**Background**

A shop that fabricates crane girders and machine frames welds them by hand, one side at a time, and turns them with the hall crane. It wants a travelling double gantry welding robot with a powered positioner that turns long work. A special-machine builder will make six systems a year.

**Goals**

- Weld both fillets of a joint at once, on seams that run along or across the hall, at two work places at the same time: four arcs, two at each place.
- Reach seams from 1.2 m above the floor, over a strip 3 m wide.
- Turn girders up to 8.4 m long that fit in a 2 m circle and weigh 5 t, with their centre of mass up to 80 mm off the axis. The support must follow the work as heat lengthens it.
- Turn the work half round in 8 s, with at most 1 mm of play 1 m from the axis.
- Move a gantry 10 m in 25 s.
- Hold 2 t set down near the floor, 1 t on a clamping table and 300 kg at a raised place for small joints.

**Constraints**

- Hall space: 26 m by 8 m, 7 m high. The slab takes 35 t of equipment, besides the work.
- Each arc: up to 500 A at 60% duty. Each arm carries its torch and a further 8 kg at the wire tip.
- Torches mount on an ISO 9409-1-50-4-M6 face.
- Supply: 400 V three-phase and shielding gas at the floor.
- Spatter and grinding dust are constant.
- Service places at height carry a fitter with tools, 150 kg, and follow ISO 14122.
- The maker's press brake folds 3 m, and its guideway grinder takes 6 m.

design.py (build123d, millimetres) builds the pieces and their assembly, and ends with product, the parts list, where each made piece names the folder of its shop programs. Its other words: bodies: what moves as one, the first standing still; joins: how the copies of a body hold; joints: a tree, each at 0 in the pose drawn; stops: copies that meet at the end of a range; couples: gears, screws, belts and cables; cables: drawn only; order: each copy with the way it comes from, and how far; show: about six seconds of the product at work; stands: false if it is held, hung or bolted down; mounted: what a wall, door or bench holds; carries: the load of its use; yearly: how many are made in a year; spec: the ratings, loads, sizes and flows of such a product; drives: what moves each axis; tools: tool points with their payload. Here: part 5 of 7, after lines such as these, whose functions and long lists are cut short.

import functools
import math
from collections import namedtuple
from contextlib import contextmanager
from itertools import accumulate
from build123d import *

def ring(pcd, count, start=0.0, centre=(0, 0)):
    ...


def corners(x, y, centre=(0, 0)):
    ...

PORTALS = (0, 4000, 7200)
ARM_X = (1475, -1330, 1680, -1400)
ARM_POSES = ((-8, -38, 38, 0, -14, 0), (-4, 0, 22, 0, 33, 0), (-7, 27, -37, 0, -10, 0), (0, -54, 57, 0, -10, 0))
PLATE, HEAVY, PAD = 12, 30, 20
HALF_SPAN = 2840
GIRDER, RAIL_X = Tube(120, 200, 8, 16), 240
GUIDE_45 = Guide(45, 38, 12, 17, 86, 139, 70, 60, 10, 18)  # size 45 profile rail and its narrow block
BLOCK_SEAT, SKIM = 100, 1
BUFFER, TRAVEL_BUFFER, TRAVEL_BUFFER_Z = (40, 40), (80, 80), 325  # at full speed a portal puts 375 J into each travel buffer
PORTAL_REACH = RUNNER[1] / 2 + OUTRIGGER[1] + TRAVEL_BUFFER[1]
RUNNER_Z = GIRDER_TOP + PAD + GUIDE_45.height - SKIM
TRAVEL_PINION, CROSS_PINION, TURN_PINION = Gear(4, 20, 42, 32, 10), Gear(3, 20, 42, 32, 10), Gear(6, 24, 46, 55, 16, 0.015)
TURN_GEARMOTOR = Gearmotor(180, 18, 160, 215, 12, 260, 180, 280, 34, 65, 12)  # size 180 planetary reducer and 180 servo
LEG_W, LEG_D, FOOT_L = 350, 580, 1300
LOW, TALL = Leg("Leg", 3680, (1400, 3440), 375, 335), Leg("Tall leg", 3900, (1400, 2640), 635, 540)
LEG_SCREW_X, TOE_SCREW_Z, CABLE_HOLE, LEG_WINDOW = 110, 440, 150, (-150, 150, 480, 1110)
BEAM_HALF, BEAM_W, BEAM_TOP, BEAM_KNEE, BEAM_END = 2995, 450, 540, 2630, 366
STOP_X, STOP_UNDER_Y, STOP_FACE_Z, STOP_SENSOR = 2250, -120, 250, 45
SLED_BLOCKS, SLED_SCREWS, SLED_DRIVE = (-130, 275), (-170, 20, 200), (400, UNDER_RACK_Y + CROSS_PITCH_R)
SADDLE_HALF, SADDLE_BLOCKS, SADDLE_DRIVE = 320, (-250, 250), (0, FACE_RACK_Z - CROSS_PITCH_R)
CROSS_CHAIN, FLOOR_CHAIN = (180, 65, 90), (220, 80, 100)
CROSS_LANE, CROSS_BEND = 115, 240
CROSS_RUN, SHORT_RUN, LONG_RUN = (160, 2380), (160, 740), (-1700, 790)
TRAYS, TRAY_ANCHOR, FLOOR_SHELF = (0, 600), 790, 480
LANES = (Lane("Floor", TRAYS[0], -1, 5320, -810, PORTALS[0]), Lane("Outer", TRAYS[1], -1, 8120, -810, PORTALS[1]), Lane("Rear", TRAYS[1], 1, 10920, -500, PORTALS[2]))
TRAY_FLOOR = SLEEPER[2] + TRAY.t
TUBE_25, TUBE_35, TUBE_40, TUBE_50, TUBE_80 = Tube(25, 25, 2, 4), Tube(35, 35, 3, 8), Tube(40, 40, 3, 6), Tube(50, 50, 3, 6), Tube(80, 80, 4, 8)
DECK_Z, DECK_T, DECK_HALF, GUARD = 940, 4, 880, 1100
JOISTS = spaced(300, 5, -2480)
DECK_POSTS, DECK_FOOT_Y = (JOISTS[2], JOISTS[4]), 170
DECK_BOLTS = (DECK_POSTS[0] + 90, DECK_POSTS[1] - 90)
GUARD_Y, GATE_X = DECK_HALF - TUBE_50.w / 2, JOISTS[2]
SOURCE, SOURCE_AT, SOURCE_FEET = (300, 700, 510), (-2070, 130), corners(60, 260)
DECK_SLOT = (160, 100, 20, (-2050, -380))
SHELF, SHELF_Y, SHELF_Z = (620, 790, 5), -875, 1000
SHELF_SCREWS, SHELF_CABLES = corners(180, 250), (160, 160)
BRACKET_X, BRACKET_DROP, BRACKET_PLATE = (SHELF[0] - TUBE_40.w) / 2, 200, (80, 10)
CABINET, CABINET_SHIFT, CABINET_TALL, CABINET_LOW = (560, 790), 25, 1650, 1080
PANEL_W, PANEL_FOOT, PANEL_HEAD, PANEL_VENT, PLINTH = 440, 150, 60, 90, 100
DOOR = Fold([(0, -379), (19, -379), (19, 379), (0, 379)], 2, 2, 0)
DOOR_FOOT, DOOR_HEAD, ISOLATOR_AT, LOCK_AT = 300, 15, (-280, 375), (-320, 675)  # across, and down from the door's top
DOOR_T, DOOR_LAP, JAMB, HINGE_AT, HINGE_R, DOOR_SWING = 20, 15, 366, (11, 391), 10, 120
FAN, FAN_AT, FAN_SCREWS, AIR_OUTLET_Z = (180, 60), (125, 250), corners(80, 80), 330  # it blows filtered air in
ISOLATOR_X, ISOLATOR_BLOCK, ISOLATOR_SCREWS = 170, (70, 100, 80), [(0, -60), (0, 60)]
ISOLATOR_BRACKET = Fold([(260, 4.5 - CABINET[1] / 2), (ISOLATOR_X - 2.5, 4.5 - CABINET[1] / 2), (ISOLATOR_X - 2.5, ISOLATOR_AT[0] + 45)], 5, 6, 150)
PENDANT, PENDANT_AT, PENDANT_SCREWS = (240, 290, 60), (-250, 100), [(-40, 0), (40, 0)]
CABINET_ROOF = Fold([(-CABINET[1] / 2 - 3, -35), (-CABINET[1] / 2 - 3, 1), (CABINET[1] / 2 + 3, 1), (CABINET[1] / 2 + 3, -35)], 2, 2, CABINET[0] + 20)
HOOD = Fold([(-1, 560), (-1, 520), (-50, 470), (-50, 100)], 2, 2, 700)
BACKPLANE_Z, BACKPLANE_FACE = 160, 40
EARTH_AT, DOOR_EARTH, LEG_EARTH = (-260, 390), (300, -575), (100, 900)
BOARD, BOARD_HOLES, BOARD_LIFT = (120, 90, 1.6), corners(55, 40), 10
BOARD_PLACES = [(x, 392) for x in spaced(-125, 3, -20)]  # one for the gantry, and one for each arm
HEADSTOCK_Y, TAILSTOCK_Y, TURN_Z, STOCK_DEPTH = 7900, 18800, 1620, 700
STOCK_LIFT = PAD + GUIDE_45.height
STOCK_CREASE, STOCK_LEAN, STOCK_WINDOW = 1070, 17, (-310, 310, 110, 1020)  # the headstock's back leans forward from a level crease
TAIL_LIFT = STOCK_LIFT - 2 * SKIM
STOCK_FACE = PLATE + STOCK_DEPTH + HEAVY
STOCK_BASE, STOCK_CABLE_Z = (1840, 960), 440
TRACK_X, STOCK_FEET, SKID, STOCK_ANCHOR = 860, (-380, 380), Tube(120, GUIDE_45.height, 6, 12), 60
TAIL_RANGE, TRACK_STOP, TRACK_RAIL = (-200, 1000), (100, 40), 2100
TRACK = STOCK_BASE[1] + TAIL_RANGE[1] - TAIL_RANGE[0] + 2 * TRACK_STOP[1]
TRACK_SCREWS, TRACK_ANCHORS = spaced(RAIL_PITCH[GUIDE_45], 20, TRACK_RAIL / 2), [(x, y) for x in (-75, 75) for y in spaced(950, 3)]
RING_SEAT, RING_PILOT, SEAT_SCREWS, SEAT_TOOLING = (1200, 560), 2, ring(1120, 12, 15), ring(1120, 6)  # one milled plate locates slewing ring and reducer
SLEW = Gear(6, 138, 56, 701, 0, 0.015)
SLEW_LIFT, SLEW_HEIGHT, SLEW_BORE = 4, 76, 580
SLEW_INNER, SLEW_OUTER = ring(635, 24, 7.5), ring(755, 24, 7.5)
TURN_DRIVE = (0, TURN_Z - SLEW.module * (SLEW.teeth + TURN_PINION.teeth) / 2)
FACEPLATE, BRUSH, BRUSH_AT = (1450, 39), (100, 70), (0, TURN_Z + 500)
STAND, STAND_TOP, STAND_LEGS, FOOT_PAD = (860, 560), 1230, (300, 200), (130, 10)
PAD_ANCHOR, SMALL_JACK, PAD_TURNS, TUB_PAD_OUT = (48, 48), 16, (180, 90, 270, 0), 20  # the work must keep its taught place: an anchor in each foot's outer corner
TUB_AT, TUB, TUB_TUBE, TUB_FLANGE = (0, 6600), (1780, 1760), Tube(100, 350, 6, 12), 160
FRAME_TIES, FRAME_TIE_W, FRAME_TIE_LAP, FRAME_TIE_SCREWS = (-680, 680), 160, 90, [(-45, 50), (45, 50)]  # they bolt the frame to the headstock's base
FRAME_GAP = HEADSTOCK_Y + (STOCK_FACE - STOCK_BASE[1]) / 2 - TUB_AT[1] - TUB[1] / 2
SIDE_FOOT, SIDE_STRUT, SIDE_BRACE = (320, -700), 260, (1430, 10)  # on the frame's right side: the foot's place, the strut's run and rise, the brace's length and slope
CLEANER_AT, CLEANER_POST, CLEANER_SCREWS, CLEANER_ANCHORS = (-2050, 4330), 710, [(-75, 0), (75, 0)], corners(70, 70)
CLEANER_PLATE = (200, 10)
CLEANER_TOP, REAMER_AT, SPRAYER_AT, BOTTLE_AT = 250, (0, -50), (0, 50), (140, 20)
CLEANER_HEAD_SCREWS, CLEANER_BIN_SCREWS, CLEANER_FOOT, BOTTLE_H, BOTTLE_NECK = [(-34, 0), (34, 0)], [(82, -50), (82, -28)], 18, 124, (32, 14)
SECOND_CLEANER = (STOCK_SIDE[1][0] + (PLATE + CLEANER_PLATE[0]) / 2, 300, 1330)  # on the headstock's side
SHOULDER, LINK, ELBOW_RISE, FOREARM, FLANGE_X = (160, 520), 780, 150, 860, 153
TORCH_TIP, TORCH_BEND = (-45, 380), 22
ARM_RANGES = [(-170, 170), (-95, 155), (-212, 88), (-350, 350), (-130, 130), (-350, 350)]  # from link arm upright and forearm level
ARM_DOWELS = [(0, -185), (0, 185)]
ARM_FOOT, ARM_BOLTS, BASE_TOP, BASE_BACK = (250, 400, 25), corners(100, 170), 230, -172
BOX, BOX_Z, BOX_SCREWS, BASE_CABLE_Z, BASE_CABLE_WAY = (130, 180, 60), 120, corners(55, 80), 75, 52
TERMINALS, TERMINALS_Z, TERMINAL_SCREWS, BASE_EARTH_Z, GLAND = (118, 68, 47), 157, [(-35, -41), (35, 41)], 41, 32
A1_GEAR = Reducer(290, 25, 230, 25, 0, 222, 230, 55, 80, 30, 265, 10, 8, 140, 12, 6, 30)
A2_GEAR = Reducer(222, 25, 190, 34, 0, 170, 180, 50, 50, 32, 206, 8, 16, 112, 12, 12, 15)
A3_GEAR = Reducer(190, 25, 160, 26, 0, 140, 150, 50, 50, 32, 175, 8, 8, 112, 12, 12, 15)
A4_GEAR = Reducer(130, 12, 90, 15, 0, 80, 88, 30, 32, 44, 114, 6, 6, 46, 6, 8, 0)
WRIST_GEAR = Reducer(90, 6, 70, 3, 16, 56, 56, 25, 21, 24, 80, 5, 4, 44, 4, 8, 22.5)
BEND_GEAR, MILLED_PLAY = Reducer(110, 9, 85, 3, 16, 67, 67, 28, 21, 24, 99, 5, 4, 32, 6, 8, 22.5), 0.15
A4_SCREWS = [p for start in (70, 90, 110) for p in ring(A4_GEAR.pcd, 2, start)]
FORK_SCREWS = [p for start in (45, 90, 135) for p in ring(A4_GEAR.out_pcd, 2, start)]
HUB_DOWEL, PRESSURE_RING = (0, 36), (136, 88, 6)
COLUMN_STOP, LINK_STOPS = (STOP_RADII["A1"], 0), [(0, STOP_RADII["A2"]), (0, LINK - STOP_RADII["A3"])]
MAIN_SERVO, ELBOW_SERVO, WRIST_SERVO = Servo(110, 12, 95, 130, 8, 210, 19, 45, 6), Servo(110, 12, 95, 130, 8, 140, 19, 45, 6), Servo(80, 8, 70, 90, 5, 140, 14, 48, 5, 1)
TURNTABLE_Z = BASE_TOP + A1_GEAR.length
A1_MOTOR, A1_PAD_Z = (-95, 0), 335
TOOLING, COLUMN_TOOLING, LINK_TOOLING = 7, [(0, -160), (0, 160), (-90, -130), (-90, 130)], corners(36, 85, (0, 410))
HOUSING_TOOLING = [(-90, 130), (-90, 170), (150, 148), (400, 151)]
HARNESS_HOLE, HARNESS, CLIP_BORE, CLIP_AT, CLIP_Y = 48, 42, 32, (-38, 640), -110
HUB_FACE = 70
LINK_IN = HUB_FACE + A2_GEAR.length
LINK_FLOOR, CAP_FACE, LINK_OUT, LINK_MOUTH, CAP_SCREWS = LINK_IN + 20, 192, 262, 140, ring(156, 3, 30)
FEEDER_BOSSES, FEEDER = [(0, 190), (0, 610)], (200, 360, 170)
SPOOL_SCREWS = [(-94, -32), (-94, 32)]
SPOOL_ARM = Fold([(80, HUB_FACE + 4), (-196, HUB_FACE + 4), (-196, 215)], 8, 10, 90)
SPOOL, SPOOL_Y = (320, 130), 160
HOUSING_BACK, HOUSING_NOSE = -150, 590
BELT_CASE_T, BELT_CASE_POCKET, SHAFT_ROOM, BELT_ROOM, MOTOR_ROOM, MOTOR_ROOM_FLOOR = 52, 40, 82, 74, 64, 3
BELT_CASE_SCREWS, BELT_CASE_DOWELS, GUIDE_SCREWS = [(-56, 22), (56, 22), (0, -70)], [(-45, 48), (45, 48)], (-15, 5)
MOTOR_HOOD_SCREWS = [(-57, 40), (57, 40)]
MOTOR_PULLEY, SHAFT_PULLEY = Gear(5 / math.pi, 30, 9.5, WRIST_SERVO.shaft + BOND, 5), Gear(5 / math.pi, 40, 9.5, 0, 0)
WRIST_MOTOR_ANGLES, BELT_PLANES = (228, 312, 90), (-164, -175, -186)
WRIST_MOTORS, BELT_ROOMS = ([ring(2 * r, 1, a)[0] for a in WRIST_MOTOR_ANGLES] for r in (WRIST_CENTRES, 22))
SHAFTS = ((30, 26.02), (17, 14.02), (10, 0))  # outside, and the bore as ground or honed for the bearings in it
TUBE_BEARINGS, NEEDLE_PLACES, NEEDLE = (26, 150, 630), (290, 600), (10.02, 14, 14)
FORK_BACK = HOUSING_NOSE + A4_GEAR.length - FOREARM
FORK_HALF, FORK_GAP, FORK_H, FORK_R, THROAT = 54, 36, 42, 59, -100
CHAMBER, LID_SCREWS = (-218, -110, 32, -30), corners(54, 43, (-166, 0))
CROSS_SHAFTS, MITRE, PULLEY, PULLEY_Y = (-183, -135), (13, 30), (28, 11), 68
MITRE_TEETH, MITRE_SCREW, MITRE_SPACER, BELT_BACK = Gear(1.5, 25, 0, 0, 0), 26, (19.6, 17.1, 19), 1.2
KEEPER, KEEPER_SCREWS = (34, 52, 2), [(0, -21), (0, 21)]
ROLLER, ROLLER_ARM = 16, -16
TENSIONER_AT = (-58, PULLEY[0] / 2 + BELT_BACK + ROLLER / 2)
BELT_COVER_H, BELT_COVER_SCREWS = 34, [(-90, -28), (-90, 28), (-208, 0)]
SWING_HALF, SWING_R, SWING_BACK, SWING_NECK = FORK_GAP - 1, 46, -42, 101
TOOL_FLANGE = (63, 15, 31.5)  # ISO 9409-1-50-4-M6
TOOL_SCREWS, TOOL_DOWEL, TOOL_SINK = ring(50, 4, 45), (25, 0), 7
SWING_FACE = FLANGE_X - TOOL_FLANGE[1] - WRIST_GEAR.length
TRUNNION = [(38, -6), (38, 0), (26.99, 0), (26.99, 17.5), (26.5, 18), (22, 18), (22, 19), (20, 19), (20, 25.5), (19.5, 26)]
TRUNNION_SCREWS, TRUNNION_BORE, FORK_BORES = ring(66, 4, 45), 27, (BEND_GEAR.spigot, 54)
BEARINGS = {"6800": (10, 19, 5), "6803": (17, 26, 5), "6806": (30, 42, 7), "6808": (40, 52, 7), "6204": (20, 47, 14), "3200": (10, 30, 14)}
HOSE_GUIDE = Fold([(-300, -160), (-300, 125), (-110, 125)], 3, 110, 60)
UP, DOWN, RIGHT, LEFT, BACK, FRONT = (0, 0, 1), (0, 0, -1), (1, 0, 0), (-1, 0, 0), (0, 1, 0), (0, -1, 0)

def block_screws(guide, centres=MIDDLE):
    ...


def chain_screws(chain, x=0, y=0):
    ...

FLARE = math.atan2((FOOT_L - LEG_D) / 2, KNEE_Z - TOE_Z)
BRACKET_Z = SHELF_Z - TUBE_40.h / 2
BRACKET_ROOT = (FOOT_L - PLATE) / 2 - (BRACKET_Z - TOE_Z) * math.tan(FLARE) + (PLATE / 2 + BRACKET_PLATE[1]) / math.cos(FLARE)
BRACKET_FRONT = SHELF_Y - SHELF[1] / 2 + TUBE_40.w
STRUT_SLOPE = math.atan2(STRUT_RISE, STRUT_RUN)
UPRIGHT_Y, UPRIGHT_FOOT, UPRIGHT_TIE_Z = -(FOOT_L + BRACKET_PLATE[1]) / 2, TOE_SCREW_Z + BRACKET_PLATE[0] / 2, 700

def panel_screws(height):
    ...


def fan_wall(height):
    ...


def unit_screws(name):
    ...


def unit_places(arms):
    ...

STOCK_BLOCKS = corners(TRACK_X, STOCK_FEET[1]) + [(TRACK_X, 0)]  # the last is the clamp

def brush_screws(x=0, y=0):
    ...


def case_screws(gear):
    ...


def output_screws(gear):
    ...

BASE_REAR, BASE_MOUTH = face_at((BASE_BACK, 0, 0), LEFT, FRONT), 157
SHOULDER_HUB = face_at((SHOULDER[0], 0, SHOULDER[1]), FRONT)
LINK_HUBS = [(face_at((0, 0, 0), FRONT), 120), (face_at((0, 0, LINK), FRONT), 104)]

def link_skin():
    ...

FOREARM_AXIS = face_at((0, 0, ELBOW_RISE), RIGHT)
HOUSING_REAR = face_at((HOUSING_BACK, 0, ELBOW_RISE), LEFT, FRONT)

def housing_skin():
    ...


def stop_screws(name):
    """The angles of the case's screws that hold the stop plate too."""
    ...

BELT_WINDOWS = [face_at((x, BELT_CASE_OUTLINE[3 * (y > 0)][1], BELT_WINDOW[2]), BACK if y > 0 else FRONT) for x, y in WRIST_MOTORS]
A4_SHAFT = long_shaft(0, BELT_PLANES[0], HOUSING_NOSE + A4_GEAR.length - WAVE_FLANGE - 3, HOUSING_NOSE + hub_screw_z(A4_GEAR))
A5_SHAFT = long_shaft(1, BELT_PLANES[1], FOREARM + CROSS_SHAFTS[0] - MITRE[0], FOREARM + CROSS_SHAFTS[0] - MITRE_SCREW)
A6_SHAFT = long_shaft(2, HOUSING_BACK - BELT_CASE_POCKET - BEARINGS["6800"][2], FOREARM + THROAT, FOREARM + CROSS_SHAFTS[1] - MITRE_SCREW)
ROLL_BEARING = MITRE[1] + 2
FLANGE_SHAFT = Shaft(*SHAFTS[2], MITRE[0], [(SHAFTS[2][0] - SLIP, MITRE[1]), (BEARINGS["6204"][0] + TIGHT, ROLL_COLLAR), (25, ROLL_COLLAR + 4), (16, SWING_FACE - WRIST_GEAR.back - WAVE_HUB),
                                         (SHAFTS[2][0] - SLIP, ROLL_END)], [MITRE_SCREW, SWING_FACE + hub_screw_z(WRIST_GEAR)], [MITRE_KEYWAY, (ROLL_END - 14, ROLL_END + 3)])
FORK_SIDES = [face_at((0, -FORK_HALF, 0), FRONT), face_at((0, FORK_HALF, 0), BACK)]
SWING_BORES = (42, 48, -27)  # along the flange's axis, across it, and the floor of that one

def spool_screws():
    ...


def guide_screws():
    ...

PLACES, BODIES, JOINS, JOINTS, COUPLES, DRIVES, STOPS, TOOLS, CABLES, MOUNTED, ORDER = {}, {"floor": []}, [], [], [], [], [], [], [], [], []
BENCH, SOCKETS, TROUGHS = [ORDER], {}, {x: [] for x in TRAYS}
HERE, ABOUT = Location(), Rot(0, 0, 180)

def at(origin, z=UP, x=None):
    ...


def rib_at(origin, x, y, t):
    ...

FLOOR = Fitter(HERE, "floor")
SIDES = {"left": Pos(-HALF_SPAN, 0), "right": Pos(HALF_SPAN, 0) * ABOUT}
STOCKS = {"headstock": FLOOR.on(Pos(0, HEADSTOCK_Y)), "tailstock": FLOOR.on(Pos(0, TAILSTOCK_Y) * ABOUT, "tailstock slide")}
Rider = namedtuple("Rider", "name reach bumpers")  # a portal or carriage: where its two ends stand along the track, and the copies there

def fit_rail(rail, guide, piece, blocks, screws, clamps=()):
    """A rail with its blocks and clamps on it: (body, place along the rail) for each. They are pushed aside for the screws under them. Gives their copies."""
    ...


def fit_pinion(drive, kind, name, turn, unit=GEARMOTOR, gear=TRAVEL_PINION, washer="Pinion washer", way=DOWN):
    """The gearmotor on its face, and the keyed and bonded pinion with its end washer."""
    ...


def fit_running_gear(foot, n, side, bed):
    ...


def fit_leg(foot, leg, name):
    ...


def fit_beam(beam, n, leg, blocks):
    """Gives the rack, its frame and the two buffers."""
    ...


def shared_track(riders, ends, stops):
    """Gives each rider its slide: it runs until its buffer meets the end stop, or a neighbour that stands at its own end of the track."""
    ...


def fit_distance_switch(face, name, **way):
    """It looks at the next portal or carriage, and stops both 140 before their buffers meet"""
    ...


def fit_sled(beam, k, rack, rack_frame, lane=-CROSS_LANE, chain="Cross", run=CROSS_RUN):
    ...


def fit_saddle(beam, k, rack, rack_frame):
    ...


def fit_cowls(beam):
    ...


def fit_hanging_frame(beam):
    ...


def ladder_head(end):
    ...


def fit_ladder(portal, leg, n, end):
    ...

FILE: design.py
def fit_platform(beam, n, end):
    level, under, half = DECK_Z - DECK_T - TUBE_50.h / 2, DECK_Z - DECK_T - TUBE_50.h, TUBE_50.w / 2
    frame_top = DECK_Z - DECK_T
    with beam.aside(f"platform {n}"):
        joists = beam.put("Joist", *[at((x, TUBE_50.w - DECK_HALF, level), BACK) for x in JOISTS])
        ends = beam.put("End joist", *[at((JOISTS[0] - half, y, level), RIGHT) for y in (-GUARD_Y, GUARD_Y)], weld=joists)
        for k, x in enumerate(JOISTS[:-1]):
            beam.put("Nogging", *[at((x + half, y, level), RIGHT) for y in (-480, 480)], weld=joists[k:k + 2])
        beam.put("Ladder lug", ladder_head(end), way=DOWN, weld=ends[end > 0])
        deck = beam.put("Deck", Pos(0, 0, frame_top), weld=joists[1:-1])
        for side in (-1, 1):
            posts = []
            for x, joist in zip(DECK_POSTS, joists[2::2]):
                posts.append(beam.put("Platform post", Pos(x, side * DECK_FOOT_Y, BEAM_TOP + PAD), way=DOWN, weld=joist))
                beam.put("Platform gusset", rib_at((x, side * (DECK_FOOT_Y + half), under), (0, side, 0), DOWN, 8), way=DOWN, far=400, weld=[joist, posts[-1]])
            beam.put("Platform foot", Pos(0, side * DECK_FOOT_Y, BEAM_TOP), way=DOWN, weld=posts)
        spots = [(JOISTS[0], end * GUARD_Y), (JOISTS[0], -end * GUARD_Y), (JOISTS[-1], -end * GUARD_Y), (JOISTS[-1], end * GUARD_Y), (GATE_X, end * GUARD_Y)]
        posts = [beam.put("Guard post", Pos(x, y, frame_top), weld=ends[y > 0]) for x, y in spots]
        for k, (piece, bars, sill) in enumerate((("Side rail", 4, joists[0]), ("End rail", 3, ends[end < 0]), ("Side rail", 4, joists[-1]), ("Gate rail", 2, ends[end > 0]))):
            a, b = Vector(*spots[k], frame_top), Vector(*spots[k + 1], frame_top)
            way = (b - a).normalized()
            balusters = beam.put("Baluster", *[Pos(a + (b - a) * ((i + 1) / (bars + 1))) for i in range(bars)], weld=sill)
            beam.put(piece, at(a + way * (TUBE_40.w / 2) + (0, 0, GUARD + DECK_T - TUBE_40.h / 2), tuple(way)), weld=posts[k:k + 2] + balusters)
    beam.screws(12, 35, [(x, y) for x in DECK_BOLTS for y in (-DECK_FOOT_Y, DECK_FOOT_Y)], BEAM_TOP + PAD, kind="Bolt")
    beam.put("Deck slot guard", Pos(*DECK_SLOT[3], DECK_Z), glue=deck)
    source = beam.on(Pos(*SOURCE_AT, DECK_Z))
    source.put("Welding source", far=GUARD + 50)
    source.screws(8, 16, SOURCE_FEET, -DECK_T, DOWN, far=300)


def fit_bracket(foot, name, toe_piece="Bracket plate", lane=None):
    slope = foot.on(at((0, -BRACKET_ROOT, BRACKET_Z), (0, -math.cos(FLARE), math.sin(FLARE))))
    toe = foot.on(at((0, -FOOT_L / 2, TOE_SCREW_Z), FRONT))
    front, across = BRACKET_FRONT - TUBE_40.w / 2, (-BRACKET_X, BRACKET_X)
    with foot.aside(name, FRONT):
        bar = foot.put("Bracket front", at((-SHELF[0] / 2, front, BRACKET_Z), RIGHT))
        rails = foot.put("Bracket rail", *[at((x, -BRACKET_ROOT, BRACKET_Z), FRONT) for x in across], way=BACK, weld=bar)
        slope.put("Bracket plate", Pos(0, 0, -BRACKET_PLATE[1]), way=DOWN, weld=rails)
        posts = foot.put("Bracket post", *[Pos(x, front, SHELF_Z - TUBE_40.h - BRACKET_DROP) for x in across], way=DOWN, weld=bar)
        foot.put("Bracket tie", at((TUBE_40.w - SHELF[0] / 2, front, SHELF_Z - 150), RIGHT), way=FRONT, weld=posts)
        foot.put("Bracket tie", at((TUBE_40.w - SHELF[0] / 2, SHELF_Y + 150, BRACKET_Z), RIGHT), weld=rails)
        struts = [foot.put("Bracket strut", at((x, -FOOT_L / 2 - BRACKET_PLATE[1], TOE_SCREW_Z), (0, -math.cos(STRUT_SLOPE), math.sin(STRUT_SLOPE))), way=(x, 0, 0), weld=post) for x, post in zip(across, posts)]
        uprights = [foot.put("Bracket upright", Pos(x, UPRIGHT_Y, UPRIGHT_FOOT), way=(x, 0, 0), weld=rail) for x, rail in zip(across, rails)]
        foot.put("Bracket tie", at((TUBE_40.w - SHELF[0] / 2, UPRIGHT_Y, UPRIGHT_TIE_Z), RIGHT), way=BACK, weld=uprights)
        plate = toe.put(toe_piece, way=DOWN, weld=struts + uprights)
        foot.put("Shelf", Pos(0, SHELF_Y, SHELF_Z), weld=[bar, *rails])
        if lane:
            foot.put("Chain shelf", at((lane.x, lane.end, FLOOR_SHELF - 10), UP, (0, lane.way, 0)), way=(0, lane.way, 0), weld=plate)
    for face, z, far in ((slope, 0, 300), (toe, BRACKET_PLATE[1], 700)):
        face.screws(12, 25, [(-LEG_SCREW_X, 0), (LEG_SCREW_X, 0)], z, far=far)
    if lane:
        start = foot.on(at((lane.x, lane.end, TRAY_FLOOR), UP, (0, lane.way, 0)))
        start.put(f"{lane.name} chain bend", way=[(0, 0, 60), (700, 0, 0)])
        start.screws(6, 16, chain_screws(FLOOR_CHAIN), FLOOR_SHELF - TRAY_FLOOR + 6)
    return foot.on(Pos(0, SHELF_Y, SHELF_Z + SHELF[2]))


def fit_board(wall):
    wall.put("Board spacer", *[Pos(x, y) for x, y in BOARD_HOLES], far=10)
    wall.put("Brake board", Pos(0, 0, BOARD_LIFT))
    wall.screws(3, 6, BOARD_HOLES, BOARD_LIFT + BOARD[2])


@contextmanager
def fit_door(box, shell, n, kind, height):
    """The hinge pins are welded on first; the door is hung once the cabinet is fitted out."""
    front = CABINET[0] / 2
    places = [Pos(front + HINGE_AT[0], HINGE_AT[1], z) for z in (DOOR_FOOT + 150, height - 270)]
    pins = box.put("Hinge pin", *places, way=RIGHT, weld=shell)
    leaf = box.on(places[0]).joint(f"door {n}", span=(0, DOOR_SWING), after={f"isolator {n}": 90, f"lock {n}": 90}, holds_by="hand")
    sheet, door = box.on(body=leaf.body), box.on(at((front + DOOR_T, 0, height - DOOR_HEAD), RIGHT), leaf.body)
    isolator, lock = (door.on(Pos(y, -drop)) for y, drop in (ISOLATOR_AT, LOCK_AT))
    yield door
    with box.aside(f"door {n}", [(0, 0, 40), (300, 0, 0)]):
        skin = sheet.put(f"{kind} door", Pos(front, 0, DOOR_FOOT))
        eyes = sheet.put("Hinge eye", *places, way=BACK, weld=skin)
        door.put("Earth stud", at((*DOOR_EARTH, -DOOR.t), DOWN), way=DOWN, weld=skin)
        door.put(f"{kind} seal", way=DOWN, glue=skin)
        knob = isolator.joint(f"isolator {n}")
        JOINTS[-1]["holds_by"] = isolator.step([isolator.copy("Isolator"), knob.copy("Isolator knob")])
        isolator.put("Isolator nut", at((0, 0, -DOOR.t), DOWN), way=DOWN)
        handle = lock.joint(f"lock {n}")
        JOINTS[-1]["holds_by"] = lock.step([lock.copy("Lock barrel"), handle.copy("Lock handle")])
        lock.put("Lock nut", at((0, 0, -DOOR.t), DOWN), way=DOWN)
    BENCH[-1][-1]["turn"] = {"at": leaf.point(), "axis": leaf.way(), "angle": 90}
    handle.put("Lock cam", Pos(0, 0, -DOOR_T - 2), way=[(0, 0, -150), (-300, 0, 0)])
    STOPS.extend({"joint": f"door {n}", "at": value, "between": pair} for value, pair in ((0, [skin, shell]), (DOOR_SWING, [eyes[0], pins[0]])))


def fit_cabinet(shelf, n, arms, kind, height):
    box, (depth, width) = shelf.on(Pos(CABINET_SHIFT, 0)), CABINET
    wall = box.on(at((2 - depth / 2 + BACKPLANE_FACE, 0, BACKPLANE_Z), RIGHT))
    side, vent, hook = box.on(at((0, -width / 2, 0), FRONT)), box.on(Location(fan_wall(height))), box.on(at((depth / 2, *PENDANT_AT), RIGHT))
    switch_z = height - DOOR_HEAD - ISOLATOR_AT[1]
    switch = box.on(at((ISOLATOR_X, ISOLATOR_AT[0], switch_z), RIGHT))
    with box.aside(f"cabinet {n}"):
        shell = box.put(f"{kind} shell")
        side.put("Nut plate M5", *[at((x, z, -2), DOWN) for x, z in panel_screws(height)], way=DOWN, far=20, weld=shell)
        floor = box.put("Cabinet floor", way=DOWN, weld=shell)
        wall.put("Earth stud", Pos(*EARTH_AT), weld=box.put("Backplane", Pos(2 - depth / 2, 0, BACKPLANE_Z), way=RIGHT, far=600, weld=shell))
        sill = box.put("Cabinet sill", at((depth / 2, 0, 0), RIGHT), way=RIGHT, weld=shell)
        hook.put("Nut plate M5", *[at((x, y, -2), DOWN) for x, y in PENDANT_SCREWS], way=DOWN, far=20, weld=sill)
        box.put("Cabinet plinth", way=DOWN, weld=shell)
        box.put("Isolator bracket", Pos(0, 0, switch_z - ISOLATOR_BRACKET.length / 2), way=BACK, far=100, weld=shell)
        box.put("Cabinet hood", at((-depth / 2, HOOD.length / 2, 0), FRONT), way=LEFT, weld=shell)
        roof = box.put("Cabinet roof", at((-CABINET_ROOF.length / 2, 0, height), RIGHT), weld=shell)
        box.put("Cabinet lintel", at((depth / 2, 0, height), RIGHT), way=RIGHT, weld=roof)
        with fit_door(box, shell, n, kind, height) as door:
            box.put("Cable entry", Pos(-CABINET_SHIFT, 0, 8), glue=floor)
            for name, x, level in unit_places(arms):
                unit = wall.on(Pos(x, level))
                unit.put(name, way=[(0, 0, 20), (-x / 2, 0, 0), (0, 0, 600)] if name == "Arm drive" and x < 0 else UP, far=600)
                unit.screws(5, 8, unit_screws(name), 3)
            for place in BOARD_PLACES[:arms + 1]:
                fit_board(wall.on(Pos(*place)))
            switch.put("Isolator block")
            switch.screws(5, 8, ISOLATOR_SCREWS, 3)
            for name, x in (("in", 17), ("out", -17)):
                switch.socket(f"isolator {n} {name}", (x, -ISOLATOR_BLOCK[1] / 2, ISOLATOR_BLOCK[2] / 2), BACK, 60)
            vent.put("Cabinet fan", at((0, 0, -2), DOWN), way=[(0, 0, -60), (400, 0, 0)])
            vent.screws(5, 10, FAN_SCREWS)
            vent.socket(f"fan {n}", (-60, FAN[0] / 2, -40), FRONT)
        box.put("Outlet filter", at((-depth / 2, 0, AIR_OUTLET_Z), LEFT), way=FRONT, far=700, magnet=shell)
        with side.aside(f"panel {n}"):
            side.put("Vent filter", at((0, height - PANEL_VENT, 0), DOWN), way=DOWN, magnet=side.put(f"{kind} panel"))
        side.screws(5, 10, panel_screws(height), 2)
    shelf.screws(8, 16, SHELF_SCREWS, -SHELF[2], DOWN, far=120)
    hook.put("Pendant holder")
    hook.screws(5, 10, PENDANT_SCREWS, 3)
    pendant = hook.on(at((0, -40 - PENDANT[1] / 2, 30 + PENDANT[0] / 2), LEFT, UP))
    pendant.put("Teach pendant")
    pendant.socket(f"pendant {n}", (0, -PENDANT[1] / 2, PENDANT[2] / 2), BACK)
    return wall, door


def arm_frames(angles):
    a1, a2, a3, a4, a5, a6 = angles
    moves = [Rot(0, 0, a1), Pos(SHOULDER[0], 0, SHOULDER[1]) * Rot(0, a2, 0), Pos(0, 0, LINK) * Rot(0, a3, 0), Pos(FOREARM, 0, ELBOW_RISE) * Rot(a4, 0, 0), Rot(0, a5, 0), Rot(a6, 0, 0)]
    return list(accumulate(moves, lambda frame, move: frame * move))


def gearing(follows, drive, ratio, between, **words):
    COUPLES.append({"follows": follows, "drive": drive, "ratio": ratio, "between": between, **words})


def fit_motor(face, kind, servo, axis, rating, pulley_z=None):
    """A servo on its seat; gives its rotor, or the pulley that it brings along."""
    spindle = face.joint(f"{axis} rotor")
    motor = [face.copy(f"{kind} stator"), driver := spindle.copy(f"{kind} rotor")]
    if pulley_z is None:
        face.step(motor, DOWN, 80)
    else:
        with face.aside(f"{axis} motor", DOWN, 80):
            face.step(motor)
            driver = spindle.put("Motor pulley", Pos(0, 0, pulley_z), glue=driver)
    face.screws(servo.screw, 16 if pulley_z else 25, ring(servo.pcd, 4, 45), -servo.t, DOWN)
    face.socket(axis, (servo.flange / 2 + servo.socket, 0, 40 - servo.length), LEFT, 28 - servo.socket)
    DRIVES.append({"joint": axis, "by": motor, **dict(zip(("rated", "peak", "speed"), rating)), "brake": True})
    return driver


def fit_main_gear(case, output, name, gear):
    parts = case.step([case.copy(f"{name} case"), output.copy(f"{name} carrier")])
    shared = stop_screws(name)
    spots = ring(gear.pcd, gear.count, shared[0])
    case.put(f"{name} stop", Pos(0, 0, gear.t))
    case.screws(gear.screw, 50 if gear is A1_GEAR else 55, spots[:len(shared)], gear.t + PLATE)
    case.screws(gear.screw, 40, spots[len(shared):], gear.t)
    return parts[1]


def fit_hub(hub):
    hub.put("Pressure ring", Pos(0, 0, LINK_FLOOR))
    hub.screws(A2_GEAR.out_screw, 45, output_screws(A2_GEAR), LINK_FLOOR + PRESSURE_RING[2])


def fit_main_motor(face, name, carrier_copy, kind, servo, axis, rating):
    gear = face.on(body=f"{axis} rotor").put(f"{name} input gear", way=DOWN)
    JOINS.append([gear, fit_motor(face, kind, servo, axis, rating), "glue"])
    gearing(f"{axis} rotor", axis, 121, [gear, carrier_copy], unit=True)


def fit_keeper(face):
    """Holds a bearing in its seat against the mitre gear's thrust."""
    face.put("Bearing keeper")
    face.screws(4, 8, KEEPER_SCREWS, KEEPER[2])


def fit_plugs(link, casting, skin, spots, way):
    mouths = [max((p for p, _ in skin.find_intersection_points(Axis((x, 0, z), way))), key=Vector(way).dot) for x, z in spots]
    link.put("Hole plug", *[at(p, way) * Pos(0, 0, -9) for p in mouths], way=way, far=15, press=casting)


def fit_forearm_shafts(tubes, journals):
    """From behind, one inside another. Gives their copies."""
    *rear, front = (tubes[0].on(Pos(0, 0, A5_SHAFT.start + z)) for z in TUBE_BEARINGS)
    with tubes[0].aside(tubes[0].body, DOWN, 1000):
        shafts = [tubes[0].put("A4 shaft")]
        steady = front.bearing("6803", tubes[1].body, shafts[0], far=200, join="glue")
    with tubes[1].aside(tubes[1].body, DOWN, 1000):
        shafts.append(tubes[1].put("A5 shaft", glue=[journals[0], steady]))
        for z, way in zip(NEEDLE_PLACES, (DOWN, UP)):
            tubes[1].put("Needle bearing", Pos(0, 0, A5_SHAFT.start + z), way=way, far=400, glue=shafts[1])
        for seat_frame in rear[::-1]:
            JOINS.append([seat_frame.bearing("6803", tubes[1].body, way=DOWN, far=200), shafts[1], "glue"])
    shafts.append(tubes[2].put("A6 shaft", way=DOWN, far=1000, glue=journals[1]))
    for tube, shaft in zip(tubes, (A4_SHAFT, A5_SHAFT, A6_SHAFT)):
        tube.set_screw(shaft.d, shaft.flats[1])
    return shafts


def fit_swing_body(fork, swing, flange, bend, roll, a):
    """It is bolted to the A5 gear from inside, and then takes the A6 drive. Gives the inner ring of its pivot bearing, and its mitre gear."""
    d, seat_5, seat_6 = SHAFTS[2][0], at((0, -FORK_HALF - BEND_GEAR.t, 0), BACK, LEFT), at((SWING_FACE, 0, 0), RIGHT, DOWN)
    shell = swing.copy("Swing body")
    fork.step([shell], RIGHT)
    _, flex, cam = fork.step([fork.copy("A5 case", seat_5), swing.copy("A5 flexspline", seat_5), fork.on(body=bend.body).copy("A5 wave generator", seat_5)], FRONT)
    gearing(bend.body, f"{a} A5", 80, [cam, flex], unit=True)
    fork.on(seat_5).screws(5, 20, case_screws(BEND_GEAR), 0, DOWN)
    across = swing.on(at((0, 0, 0), BACK))
    across.screws(BEND_GEAR.out_screw, 16, output_screws(BEND_GEAR), SWING_BORES[2], far=120)
    race = across.on(Pos(0, 0, SWING_HALF - BEARINGS["6808"][2])).bearing("6808", fork.body, shell)
    with roll.aside(f"{a} flange shaft"):
        shaft = roll.put("Flange shaft")
        JOINS.append([roll.on(Pos(0, 0, ROLL_BEARING), swing.body).bearing("6204", roll.body, shell, DOWN), shaft, "press"])
        mitre = roll.put("Mitre gear", way=DOWN)
        roll.set_screw(d, MITRE_SCREW)
    _, flex, cam = roll.step([swing.copy("A6 case", seat_6), flange.copy("A6 flexspline", seat_6), roll.copy("A6 wave generator", Pos(0, 0, SWING_FACE))])
    gearing(roll.body, f"{a} A6", -50, [cam, flex], unit=True)
    swing.on(seat_6).screws(5, 16, case_screws(WRIST_GEAR), WRIST_GEAR.t)
    roll.set_screw(d, FLANGE_SHAFT.flats[1])
    roll.on(body=swing.body).put("Hole plug", at((0, SWING_R - 8, FLANGE_SHAFT.flats[1]), BACK), way=BACK, far=15, press=shell)
    face = flange.on(seat_6 * Pos(0, 0, WRIST_GEAR.length))
    face.put("Tool flange")
    face.screws(WRIST_GEAR.out_screw, 16, output_screws(WRIST_GEAR), TOOL_FLANGE[1] - TOOL_SINK)
    return race, mitre


def fit_wrist(housing, fork, swing, flange, a):
    """The fork with all that turns in it, and the three shafts that reach back through the forearm. Every hub slides onto a keyway and has a set screw."""
    line, sides, d = Location(FOREARM_AXIS), (FRONT, BACK), SHAFTS[2][0]
    tubes = [housing.on(line * Pos(0, 0, HOUSING_BACK), (housing if k == 4 else fork).body).joint(f"{a} A{k} shaft").on(Pos(0, 0, -HOUSING_BACK)) for k in (4, 5, 6)]
    crosses = [fork.on(at((x, 0, 0), way, (-way[1], 0, 0))).joint(f"{a} A{k} cross shaft") for k, x, way in zip((5, 6), CROSS_SHAFTS, sides)]
    bend, idler = (host.on(at((0, 0, 0), way)).joint(f"{a} {name}") for name, way, host in zip(("A5 input", "A6 idler"), sides, (fork, swing)))
    roll = swing.on(at((0, 0, 0), RIGHT, FRONT)).joint(f"{a} A6 input")

    body = fork.put("Wrist fork")
    journals = [fork.on(at((FORK_BACK + 8, 0, 0), LEFT)).bearing("6803", tubes[1].body, body), fork.on(at((THROAT - BEARINGS["6800"][2], 0, 0), RIGHT)).bearing("6800", tubes[2].body, body)]
    nose, along = line * Pos(0, 0, HOUSING_NOSE), fork.on(at((0, 0, 0), RIGHT))
    _, flex, cam = along.step([housing.copy("A4 case", nose), along.copy("A4 flexspline", Pos(0, 0, HOUSING_NOSE - FOREARM)), tubes[0].copy("A4 wave generator", Pos(0, 0, HOUSING_NOSE))], DOWN)
    gearing(tubes[0].body, f"{a} A4", -50, [cam, flex], unit=True)
    for x, y in sorted(FORK_SCREWS, key=lambda spot: spot[1]):
        along.put("Screw M6x30", Pos(x, y, CHAMBER[0]), way=[(0, 0, 40), (0, 90, 0)])
    along.put("Hole plug", *[Pos(x, y, THROAT - 8) for x, y in FORK_SCREWS], far=15, press=body)
    tubes[1].put("Mitre spacer", Pos(0, 0, FOREARM + FORK_BACK + 8), way=[(0, 0, 25), (0, 80, 0)])

    driven = []
    for cross, x, way in zip(crosses, CROSS_SHAFTS, sides):
        with cross.aside(cross.body, far=80):
            shaft = cross.put("Cross shaft")
            JOINS.append([cross.on(Pos(0, 0, FORK_HALF - BEARINGS["3200"][2]), fork.body).bearing("3200", cross.body, body), shaft, "press"])
        fit_keeper(fork.on(at((x, way[1] * FORK_HALF, 0), way)))
        driven.append(cross.put("Mitre gear", way=[(0, 0, -20), (0, 80, 0)]))
        cross.set_screw(d, MITRE_SCREW)
    for cross, tube, x, way, piece, mate in zip(crosses, tubes[1:], CROSS_SHAFTS, sides, ("Hollow mitre gear", "Mitre gear"), driven):
        gearing(tube.body, cross.body, 1, [fork.on(body=tube.body).put(piece, at((x, 0, 0), LEFT, FRONT), way=[(2.5, -5 * way[1], 0), (0, -4 * way[1], 0), (0, 0, 80)]), mate])
    shafts = fit_forearm_shafts(tubes, journals)

    race, last = fit_swing_body(fork, swing, flange, bend, roll, a)
    pivot = fork.on(at((0, FORK_HALF, 0), FRONT))
    with fork.aside(f"{a} trunnion", BACK):
        shaft = idler.put("Idler shaft")
        trunnion = pivot.put("Trunnion", way=DOWN, press=race)
        JOINS.append([pivot.on(at((0, 0, TRUNNION[0][1] + BEARINGS["3200"][2]), DOWN)).bearing("3200", idler.body, trunnion), shaft, "press"])
        gearing(idler.body, roll.body, -1, [idler.put("Mitre gear", way=DOWN), last])
        idler.set_screw(d, MITRE_SCREW)
        fit_keeper(pivot.on(at((0, 0, TRUNNION[0][1]), DOWN)))
    pivot.screws(5, 16, TRUNNION_SCREWS, TRUNNION[0][1], DOWN)

    for k, cross, centre, side in zip((5, 6), crosses, (bend, idler), FORK_SIDES):
        cheek = fork.on(Location(side))
        follower = centre.put("Pulley", Pos(0, 0, PULLEY_Y))
        driver = cross.put("Pulley", at((0, 0, PULLEY_Y + PULLEY[1]), DOWN, LEFT))
        for hub in (centre, cross):
            hub.set_screw(d, PULLEY_Y + PULLEY[1] / 2)
        loop = cheek.copy(f"A{k} belt", Pos(0, 0, PULLEY_Y - FORK_HALF))
        BENCH[-1].append({"put": [loop], "in_place": "threaded"})
        COUPLES.append({"follows": cross.body, "drive": centre.body, "between": [driver, follower], "belt": loop})
        lever = cheek.on(Pos(*TENSIONER_AT))
        lever.step([lever.copy("Tension arm"), lever.copy("Tension roller", Pos(ROLLER_ARM, 0, PULLEY_Y - FORK_HALF))])
        lever.screws(5, 12, z=5)
        cheek.put("Belt cover")
        cheek.screws(4, 25, BELT_COVER_SCREWS, 18)
    fork.put("Fork lid", Pos(0, 0, FORK_H))
    fork.screws(4, 10, LID_SCREWS, FORK_H + 3)
    return tubes, shafts


def fit_elbow(housing, link, fork, swing, flange, a):
    casting = housing.put("Arm housing")
    for way in (FRONT, BACK):
        fit_plugs(housing, casting, housing_skin(), HOUSING_TOOLING, way)
    hub = at((0, -HUB_FACE, 0), FRONT)
    output = fit_main_gear(housing.on(hub), link.on(Pos(0, 0, LINK) * hub), "A3", A3_GEAR)
    fit_main_motor(housing.on(at((0, HUB_FACE, 0), FRONT, DOWN)), "A3", output, "Elbow", ELBOW_SERVO, f"{a} A3", (410, 1030, 190))
    rear = housing.on(Location(HOUSING_REAR))
    race = rear.on(Pos(0, 0, -BEARINGS["6806"][2])).bearing("6806", f"{a} A4 shaft", casting)
    rear.put("Case dowel", Pos(*BELT_CASE_DOWELS[0], -9), far=20, press=casting)
    rear.put("Case diamond pin", at((*BELT_CASE_DOWELS[1], 7), DOWN, BACK), far=20, press=casting)
    with housing.aside(f"{a} wrist", RIGHT, 850):
        tubes, shafts = fit_wrist(housing, fork, swing, flange, a)
    JOINS.append([shafts[0], race, "glue"])
    housing.on(Location(FOREARM_AXIS)).side_screws(A4_GEAR.screw, 25, A4_SCREWS, HOUSING_NOSE + A4_GEAR.t, UP, 1)
    planes = [HOUSING_BACK - x - SHAFT_PULLEY.width for x in BELT_PLANES]
    pulleys = []
    for k, (tube, z) in enumerate(zip(tubes, planes)):
        hub = rear.on(Pos(0, 0, z), tube.body)
        pulleys.append(hub.put(f"A{k + 4} pulley"))
        hub.set_screw(SHAFTS[k][0], SHAFT_PULLEY.width / 2)
    with rear.aside(f"{a} belt case"):
        case = rear.put("Belt case")
        JOINS.append([shafts[2], rear.on(at((0, 0, BELT_CASE_POCKET + BEARINGS["6800"][2]), DOWN)).bearing("6800", tubes[2].body, case), "glue"])
        belts = [rear.copy("Motor belt", Pos(0, 0, z) * Rot(0, 0, angle)) for z, angle in zip(planes, WRIST_MOTOR_ANGLES)]
        BENCH[-1].append({"put": belts, "in_place": "threaded"})
    rear.screws(6, 50, BELT_CASE_SCREWS, BELT_CASE_T - 10)
    for k, rating in enumerate(((51, 127, 430), (82, 178, 430), (33, 73, 630))):
        face = rear.on(Pos(*WRIST_MOTORS[k], BELT_CASE_T) * Rot(0, 0, 270 * (k < 2)) * Rot(180, 0, 0))
        driver = fit_motor(face, "Wrist", WRIST_SERVO, f"{a} A{k + 4}", rating, BELT_CASE_T - planes[k] - MOTOR_PULLEY.width)
        COUPLES.append({"follows": f"{a} A{k + 4} rotor", "drive": tubes[k].body, "between": [driver, pulleys[k]], "belt": belts[k]})
        rear.on(Location(BELT_WINDOWS[k])).put("Window plug", far=15, press=case)
        if k:
            DRIVES[-1]["with"] = f"{a} A{k + 3}"
    rear.put("Motor hood", Pos(0, 0, BELT_CASE_T))
    rear.screws(5, 12, MOTOR_HOOD_SCREWS, BELT_CASE_T + 4, far=170)
    side = housing.on(at((0, 92, ELBOW_RISE), FRONT))
    with side.aside(f"{a} hose guide", DOWN):
        side.put("Hose guide", Pos(0, 0, 6 - HOSE_GUIDE.length), way=(-1, 1, 0), weld=side.put("Guide web"))
    side.screws(6, 14, guide_screws(), 0, DOWN)


def fit_connection_box(rear, a, entry):
    rear.put("Terminal block", Pos(0, TERMINALS_Z))
    rear.on(Pos(0, TERMINALS_Z)).screws(4, 10, TERMINAL_SCREWS, 3)
    rear.put("Earth screw", Pos(0, BASE_EARTH_Z), far=15)
    with rear.aside(f"{a} connection box"):
        rear.put("Connection box", Pos(0, BOX_Z))
        for side in (-1, 1):
            wall = rear.on(at((side * BOX[0] / 2, BASE_CABLE_Z, BOX[2] / 2), (side, 0, 0)))
            wall.put("Cable gland" if side == entry else "Data gland")
            wall.put("Gland nut", at((0, 0, -3), DOWN), way=DOWN, far=15)
    rear.on(Pos(0, BOX_Z)).screws(4, 12, BOX_SCREWS, 5)


def fit_arm(mount, k, facing=BACK):
    a, angles = f"arm {k}", ARM_POSES[k - 1]
    base = mount.on(at((0, 0, 0), DOWN, facing))
    links = [base] + [base.on(frame, f"{a} {name}") for frame, name in zip(arm_frames(angles), ("column", "link", "housing", "fork", "swing", "flange"))]
    pivots = [(0, 0, BASE_TOP), (0, -HUB_FACE, 0), (0, -HUB_FACE, 0), (HOUSING_NOSE - FOREARM, 0, 0), (0, 0, 0), (SWING_FACE, 0, 0)]
    for i, axis in enumerate((UP, BACK, BACK, RIGHT, BACK, RIGHT)):
        links[i + 1].on(Pos(*pivots[i]), links[i].body).joint(f"{a} A{i + 1}", links[i + 1].body, axis=axis, span=[v - angles[i] for v in ARM_RANGES[i]])
    _, column, link, housing, fork, swing, flange = links
    hubs = [link.on(Location(hub)) for hub, _ in LINK_HUBS]
    with base.aside(a):
        foot = base.put("Arm base")
        for pin, spot in zip(("Arm dowel", "Arm diamond pin"), ARM_DOWELS):
            base.put(pin, Pos(*spot, -12), way=DOWN, press=foot)
        output = fit_main_gear(base.on(Pos(0, 0, BASE_TOP)), column.on(Pos(0, 0, BASE_TOP)), "A1", A1_GEAR)
        with column.aside(f"{a} column"):
            column.put("Harness grommet", Pos(0, 0, TURNTABLE_Z + 8), way=DOWN, far=40, press=column.put("Rotating column"))
            column.put("Stop pin", at((*COLUMN_STOP, TURNTABLE_Z), DOWN), way=DOWN, far=25)
        column.screws(A1_GEAR.out_screw, 85, output_screws(A1_GEAR), BASE_TOP + A1_GEAR.out_screw - A1_GEAR.back, DOWN)
        fit_main_motor(column.on(at((*A1_MOTOR, A1_PAD_Z), DOWN, FRONT)), "A1", output, "Main", MAIN_SERVO, f"{a} A1", (980, 2450, 200))
        shoulder = column.on(Pos(SHOULDER[0], 0, SHOULDER[1]))
        output = fit_main_gear(shoulder.on(at((0, -HUB_FACE, 0), FRONT)), hubs[0].on(Pos(0, 0, HUB_FACE)), "A2", A2_GEAR)
        fit_main_motor(shoulder.on(at((0, HUB_FACE, 0), FRONT, DOWN)), "A2", output, "Main", MAIN_SERVO, f"{a} A2", (1060, 2650, 175))
        with link.aside(f"{a} link arm", FRONT):
            casting = link.put("Link arm")
            link.put("Harness clip", at((CLIP_AT[0], CLIP_Y, CLIP_AT[1]), (-1, 0, 1), FRONT), way=BACK, press=casting)
            link.put("Stop pin", *[at((x, -LINK_IN, z), BACK) for x, z in LINK_STOPS], way=BACK, far=25)
            for way in (FRONT, BACK):
                fit_plugs(link, casting, link_skin(), LINK_TOOLING, way)
        fit_hub(hubs[0])
        with housing.aside(f"{a} elbow", BACK):
            fit_elbow(housing, link, fork, swing, flange, a)
        fit_hub(hubs[1])
        for hub in hubs:
            hub.put("Hub cap", Pos(0, 0, CAP_FACE))
            hub.screws(5, 12, CAP_SCREWS, CAP_FACE + 4)
        fit_connection_box(base.on(Location(BASE_REAR)), a, -facing[1])
        column.put("Spool arm", Pos(0, 0, SHOULDER[1] - SPOOL_ARM.length / 2), way=BACK)
        column.on(Location(SHOULDER_HUB)).screws(8, 25, SPOOL_SCREWS, -HUB_FACE - SPOOL_ARM.t, DOWN)
        spool = column.on(at((SPOOL_ARM.path[-1][0] - SPOOL_ARM.t / 2, SPOOL_Y, SHOULDER[1]), LEFT))
        spool.put("Spool holder")
        spool.screws(8, 20, spool_screws(), -SPOOL_ARM.t, DOWN)
    base.side_screws(16, 50, ARM_BOLTS, ARM_FOOT[2], UP, 1)
    hubs[0].put("Wire feeder", Pos(0, 0, LINK_OUT))
    hubs[0].put("Screw M8x20", *[Pos(x, y, LINK_OUT + 6) for x, y in FEEDER_BOSSES], way=[(0, 0, 23), (200, 0, 0), (0, 0, 200)])
    tool = flange.on(at((FLANGE_X, 0, 0), RIGHT, DOWN))
    TOOLS.append({"on": tool.put("Torch"), "at": tool.point((TORCH_TIP[0], 0, TORCH_TIP[1])), "payload_kg": 8})
    tool.screws(6, 20, TOOL_SCREWS, 8)
    return links

def fit_portal(n, beds):
    leg, y, ladder_end = TALL if n == 2 else LOW, PORTALS[n - 1], 1 if n == 3 else -1
    portal = FLOOR.on(Pos(0, y), f"portal {n}")
    beam = portal.on(Pos(0, 0, leg.seat))
    FLOOR.on(Pos(RAIL_X - HALF_SPAN, y, RUNNER_Z - 40)).joint(f"travel {n}", portal.body, "slide", BACK)
    for side, place in SIDES.items():
        buffers = fit_running_gear(portal.on(place), n, side, beds[side])
        fit_leg(portal.on(place), leg, f"leg {n} {side}")
    if n < len(PORTALS):
        eye = portal.on(at((HALF_SPAN - LEG_SCREW_X, LEG_D / 2 - PLATE, leg.stays[0]), FRONT))
        fit_distance_switch(eye, f"portal {n} distance", way=[(0, 0, LEG_D / 2), (0, -400, 0), (-300, 0, 0)])
    arms = (3, 4) if n == 3 else (n,)
    *guide, end_buffers = fit_beam(beam, n, leg, [(f"carriage {k}", ARM_X[k - 1] + x) for k in arms for x in (SADDLE_BLOCKS if leg is TALL else SLED_BLOCKS)])
    if leg is TALL:
        fit_cowls(beam)
    fit_platform(beam, n, ladder_end)
    fit_ladder(portal, leg, n, ladder_end)
    shelf = fit_bracket(portal.on(Pos(HALF_SPAN, 0)), f"bracket {n}", "Tow bar" if LANES[n - 1].x else "Bracket plate", LANES[n - 1])
    wall, door = fit_cabinet(shelf, n, len(arms), *(("Tall cabinet", CABINET_TALL) if n == 1 else ("Cabinet", CABINET_LOW)))
    if leg is TALL:
        fit_hanging_frame(beam)
    if n == 3:
        stand = fit_bracket(portal.on(Pos(-HALF_SPAN, 0)), "source bracket")
        stand.put("Twin source")
        stand.screws(8, 16, SHELF_SCREWS, -SHELF[2], DOWN, far=120)
    carriages, riders = {}, []
    for k in arms:
        carriage, mount, rider = fit_saddle(beam, k, *guide) if leg is TALL else fit_sled(beam, k, *guide, *((CROSS_LANE, "Long", LONG_RUN) if k == 4 else ()))
        carriages[k] = carriage, fit_arm(mount, k, FRONT if k == 3 else BACK)
        riders.insert(0, rider)
    shared_track(riders, (BUFFER[1] - STOP_X, STOP_X - BUFFER[1]), end_buffers)
    wire_portal(portal, beam, leg, wall, door, n, carriages)
    return Rider(f"travel {n}", (y - PORTAL_REACH, y + PORTAL_REACH), buffers)


def fit_skids(middle):
    """Gives the base, welded to them."""
    skids = []
    for y in STOCK_FEET:
        places = [Pos(0, y) * turn * Pos(STOCK_BASE[0] / 2, 0) for turn in (HERE, ABOUT)]
        MOUNTED.extend(feet := middle.put("Stock foot", *places))
        skids.append(middle.put("Stock skid", at((-STOCK_BASE[0] / 2, y, PAD + SKID.h / 2), RIGHT), weld=feet))
        middle.put("Anchor", *[place * Pos(STOCK_ANCHOR, 0) for place in places])
    return middle.put("Stock base", Pos(0, 0, STOCK_LIFT), weld=skids)


def fit_track(middle, body):
    """Gives the base, screwed to its blocks."""
    shift = sum(TAIL_RANGE) / 2
    for x in (-TRACK_X, TRACK_X):
        track, along = middle.on(Pos(x, shift)), TRACK_RAIL / 2 - shift
        MOUNTED.append(plate := track.put("Track plate"))
        stops = track.put("Track stop", *[Pos(0, end * (TRACK - TRACK_STOP[1]) / 2, PAD) for end in (-1, 1)], weld=plate)
        track.put("Anchor", *[Pos(*p) for p in TRACK_ANCHORS])
        rail, *_, clamp = fit_rail(track.on(at((0, -TRACK_RAIL / 2, PAD - SKIM), UP, BACK)), GUIDE_45, "Track", [(body, along + y) for y in STOCK_FEET], TRACK_SCREWS, [(body, along)] * (x > 0))
    middle.on(Pos(TRACK_X, 0, PAD + GUIDE_45.h / 2)).joint(body, kind="slide", axis=BACK, span=TAIL_RANGE, holds_by=[clamp, rail])
    carried = middle.on(Pos(0, 0, TAIL_LIFT), body)
    base = carried.put("Tailstock base")
    carried.screws(GUIDE_45.block_screw, 35, block_screws(GUIDE_45, STOCK_BLOCKS), PAD)
    STOPS.extend({"joint": body, "at": value, "between": [base, stop]} for value, stop in zip(TAIL_RANGE, stops))
    return base


def fit_cleaner(shelf, name):
    unit = shelf.on(Pos(0, 0, CLEANER_PLATE[1]))
    unit.put("Torch cleaner")
    shelf.screws(8, 20, CLEANER_SCREWS, 0, DOWN)
    unit.put("Cleaner bottle", Pos(*BOTTLE_AT, CLEANER_TOP - BOTTLE_H), way=DOWN, far=20)
    unit.put("Cleaner bin", Pos(0, 0, CLEANER_FOOT), way=RIGHT, far=120)
    unit.screws(6, 12, CLEANER_BIN_SCREWS, CLEANER_FOOT + 3)
    unit.put("Cleaner head", Pos(0, 0, CLEANER_TOP))
    unit.screws(6, 20, CLEANER_HEAD_SCREWS, CLEANER_TOP + 12)
    shelf.socket(name, (0, 110, 50), FRONT)


def fit_stock(name, driven):
    stock, middle = STOCKS[name], STOCKS[name].on(Pos(0, STOCK_FACE / 2), FLOOR.body)
    base = fit_skids(middle) if driven else fit_track(middle, stock.body)
    wrap = stock.put("Stock wrap" if driven else "Tailstock wrap", at((0, PLATE + STOCK_DEPTH, 0), FRONT), weld=base)
    skirt = stock.put("Stock skirt" if driven else "Tailstock back", at((0, PLATE, 0), FRONT), way=FRONT, weld=[base, wrap])
    if driven:
        stock.put("Stock back", Pos(0, PLATE, STOCK_CREASE) * Rot(90 - STOCK_LEAN, 0, 0), way=FRONT, weld=[skirt, wrap])
    front = stock.put("Stock front" if driven else "Tailstock front", at((0, STOCK_FACE, 0), FRONT), way=BACK, weld=[base, wrap])
    face = stock.on(at((0, STOCK_FACE, TURN_Z), BACK, LEFT))
    for turn in (HERE, ABOUT):
        face.put("Gear guard", turn, weld=front)
    face.put("Ring seat")
    face.screws(16, 55, SEAT_SCREWS, HEAVY, far=300)
    hub = stock.on(at((0, STOCK_FACE + HEAVY - RING_PILOT, TURN_Z), BACK, DOWN))
    table = hub.joint(name, span=(-360, 360) if driven else None)
    _, wheel = hub.step([hub.copy("Slewing inner ring"), table.copy("Slewing gear ring")])
    hub.screws(16, 70, SLEW_INNER, 45, far=300)
    if driven:
        drive = stock.on(at((0, STOCK_FACE, TURN_DRIVE[1]), BACK, UP))
        through_window = [(0, 0, -130), (TURN_Z - TURN_DRIVE[1], 0, 0), (0, 0, -STOCK_DEPTH)]
        pinion, motor = fit_pinion(drive, "Turn", f"{name} pinion", 180 / TURN_PINION.teeth, TURN_GEARMOTOR, TURN_PINION, "Large pinion washer", through_window)
        gearing(f"{name} pinion", name, -SLEW.teeth / TURN_PINION.teeth, [pinion, wheel])
        DRIVES.append({"joint": name, "by": motor, "rated": 5000, "peak": 10000, "speed": 30, "brake": True})
        side = stock.on(Pos(*SECOND_CLEANER))
        shelf = side.put("Cleaner shelf", way=RIGHT, weld=wrap)
        side.put("Cleaner gusset", *[rib_at((-CLEANER_PLATE[0] / 2, y, 0), RIGHT, DOWN, PLATE) for y in (-70, 70)], way=RIGHT, weld=[wrap, shelf])
        fit_cleaner(side, "second cleaner")
    table.put("Faceplate", Pos(0, 0, SLEW_HEIGHT))
    table.screws(16, 70, SLEW_OUTER, SLEW_HEIGHT + FACEPLATE[1])
    brush = stock.on(at((0, STOCK_FACE - HEAVY, BRUSH_AT[1]), BACK))
    to_window = [(0, BRUSH_AT[1] - TURN_Z, 0), (0, 0, -STOCK_DEPTH)]
    brush.put("Earth brush", way=[(0, 0, -150), *to_window])
    brush.side_screws(8, 25, brush_screws(), -8, DOWN, 0, to_window)


def fit_feet(middle, spots):
    places = [Pos(*p) * Rot(0, 0, turn) for p, turn in zip(spots, PAD_TURNS)]
    MOUNTED.extend(pads := middle.put("Foot pad", *places))
    middle.put("Small anchor", *[place * Pos(*PAD_ANCHOR) for place in places])
    return pads


def fit_floor_frame():
    tub, level = FLOOR.on(Pos(*TUB_AT)), FOOT_PAD[1] + TUB_TUBE.h / 2
    x, y = ((v - TUB_TUBE.w) / 2 for v in TUB)
    pads = fit_feet(tub, corners(x + TUB_PAD_OUT, y + TUB_PAD_OUT))
    ends = [tub.put("Frame end", at((-TUB[0] / 2, side * y, level), RIGHT), weld=pads[k::2]) for k, side in enumerate((-1, 1))]
    sides = tub.put("Frame side", *[at((v, TUB_TUBE.w / 2 - y, level), BACK) for v in (-x, 0, x)], far=400, weld=ends)
    for v, side in zip((-x, 0, x), sides):
        tub.put("Frame flange", Pos(v, 0, FOOT_PAD[1] + TUB_TUBE.h), weld=side)
    flank, sill = tub.on(Pos(TUB[0] / 2, SIDE_FOOT[1])), FOOT_PAD[1] + TUBE_40.h
    MOUNTED.append(pad := flank.put("Foot pad", Pos(SIDE_FOOT[0], 0)))
    outrigger = flank.put("Frame outrigger", at((0, 0, sill - TUBE_40.h / 2), RIGHT), way=RIGHT, weld=[sides[-1], pad])
    flank.put("Frame strut", at((SIDE_STRUT, 0, sill), (-1, 0, 1), (1, 0, 1)), way=RIGHT, weld=[sides[-1], outrigger])
    flank.put("Frame brace", Pos(TUBE_40.w / 2, 2 * TUBE_40.w, sill) * Rot(SIDE_BRACE[1] - 90, 0, 0), way=RIGHT, weld=sides[-1])
    flank.put("Small anchor", Pos(SIDE_FOOT[0] + PAD_ANCHOR[0], PAD_ANCHOR[1]))
    for v in FRAME_TIES:
        tie = tub.on(Pos(v, TUB[1] / 2 + FRAME_GAP, STOCK_LIFT + PAD))
        tie.put("Frame tie", weld=ends[1])
        tie.screws(16, 40, FRAME_TIE_SCREWS, PAD)
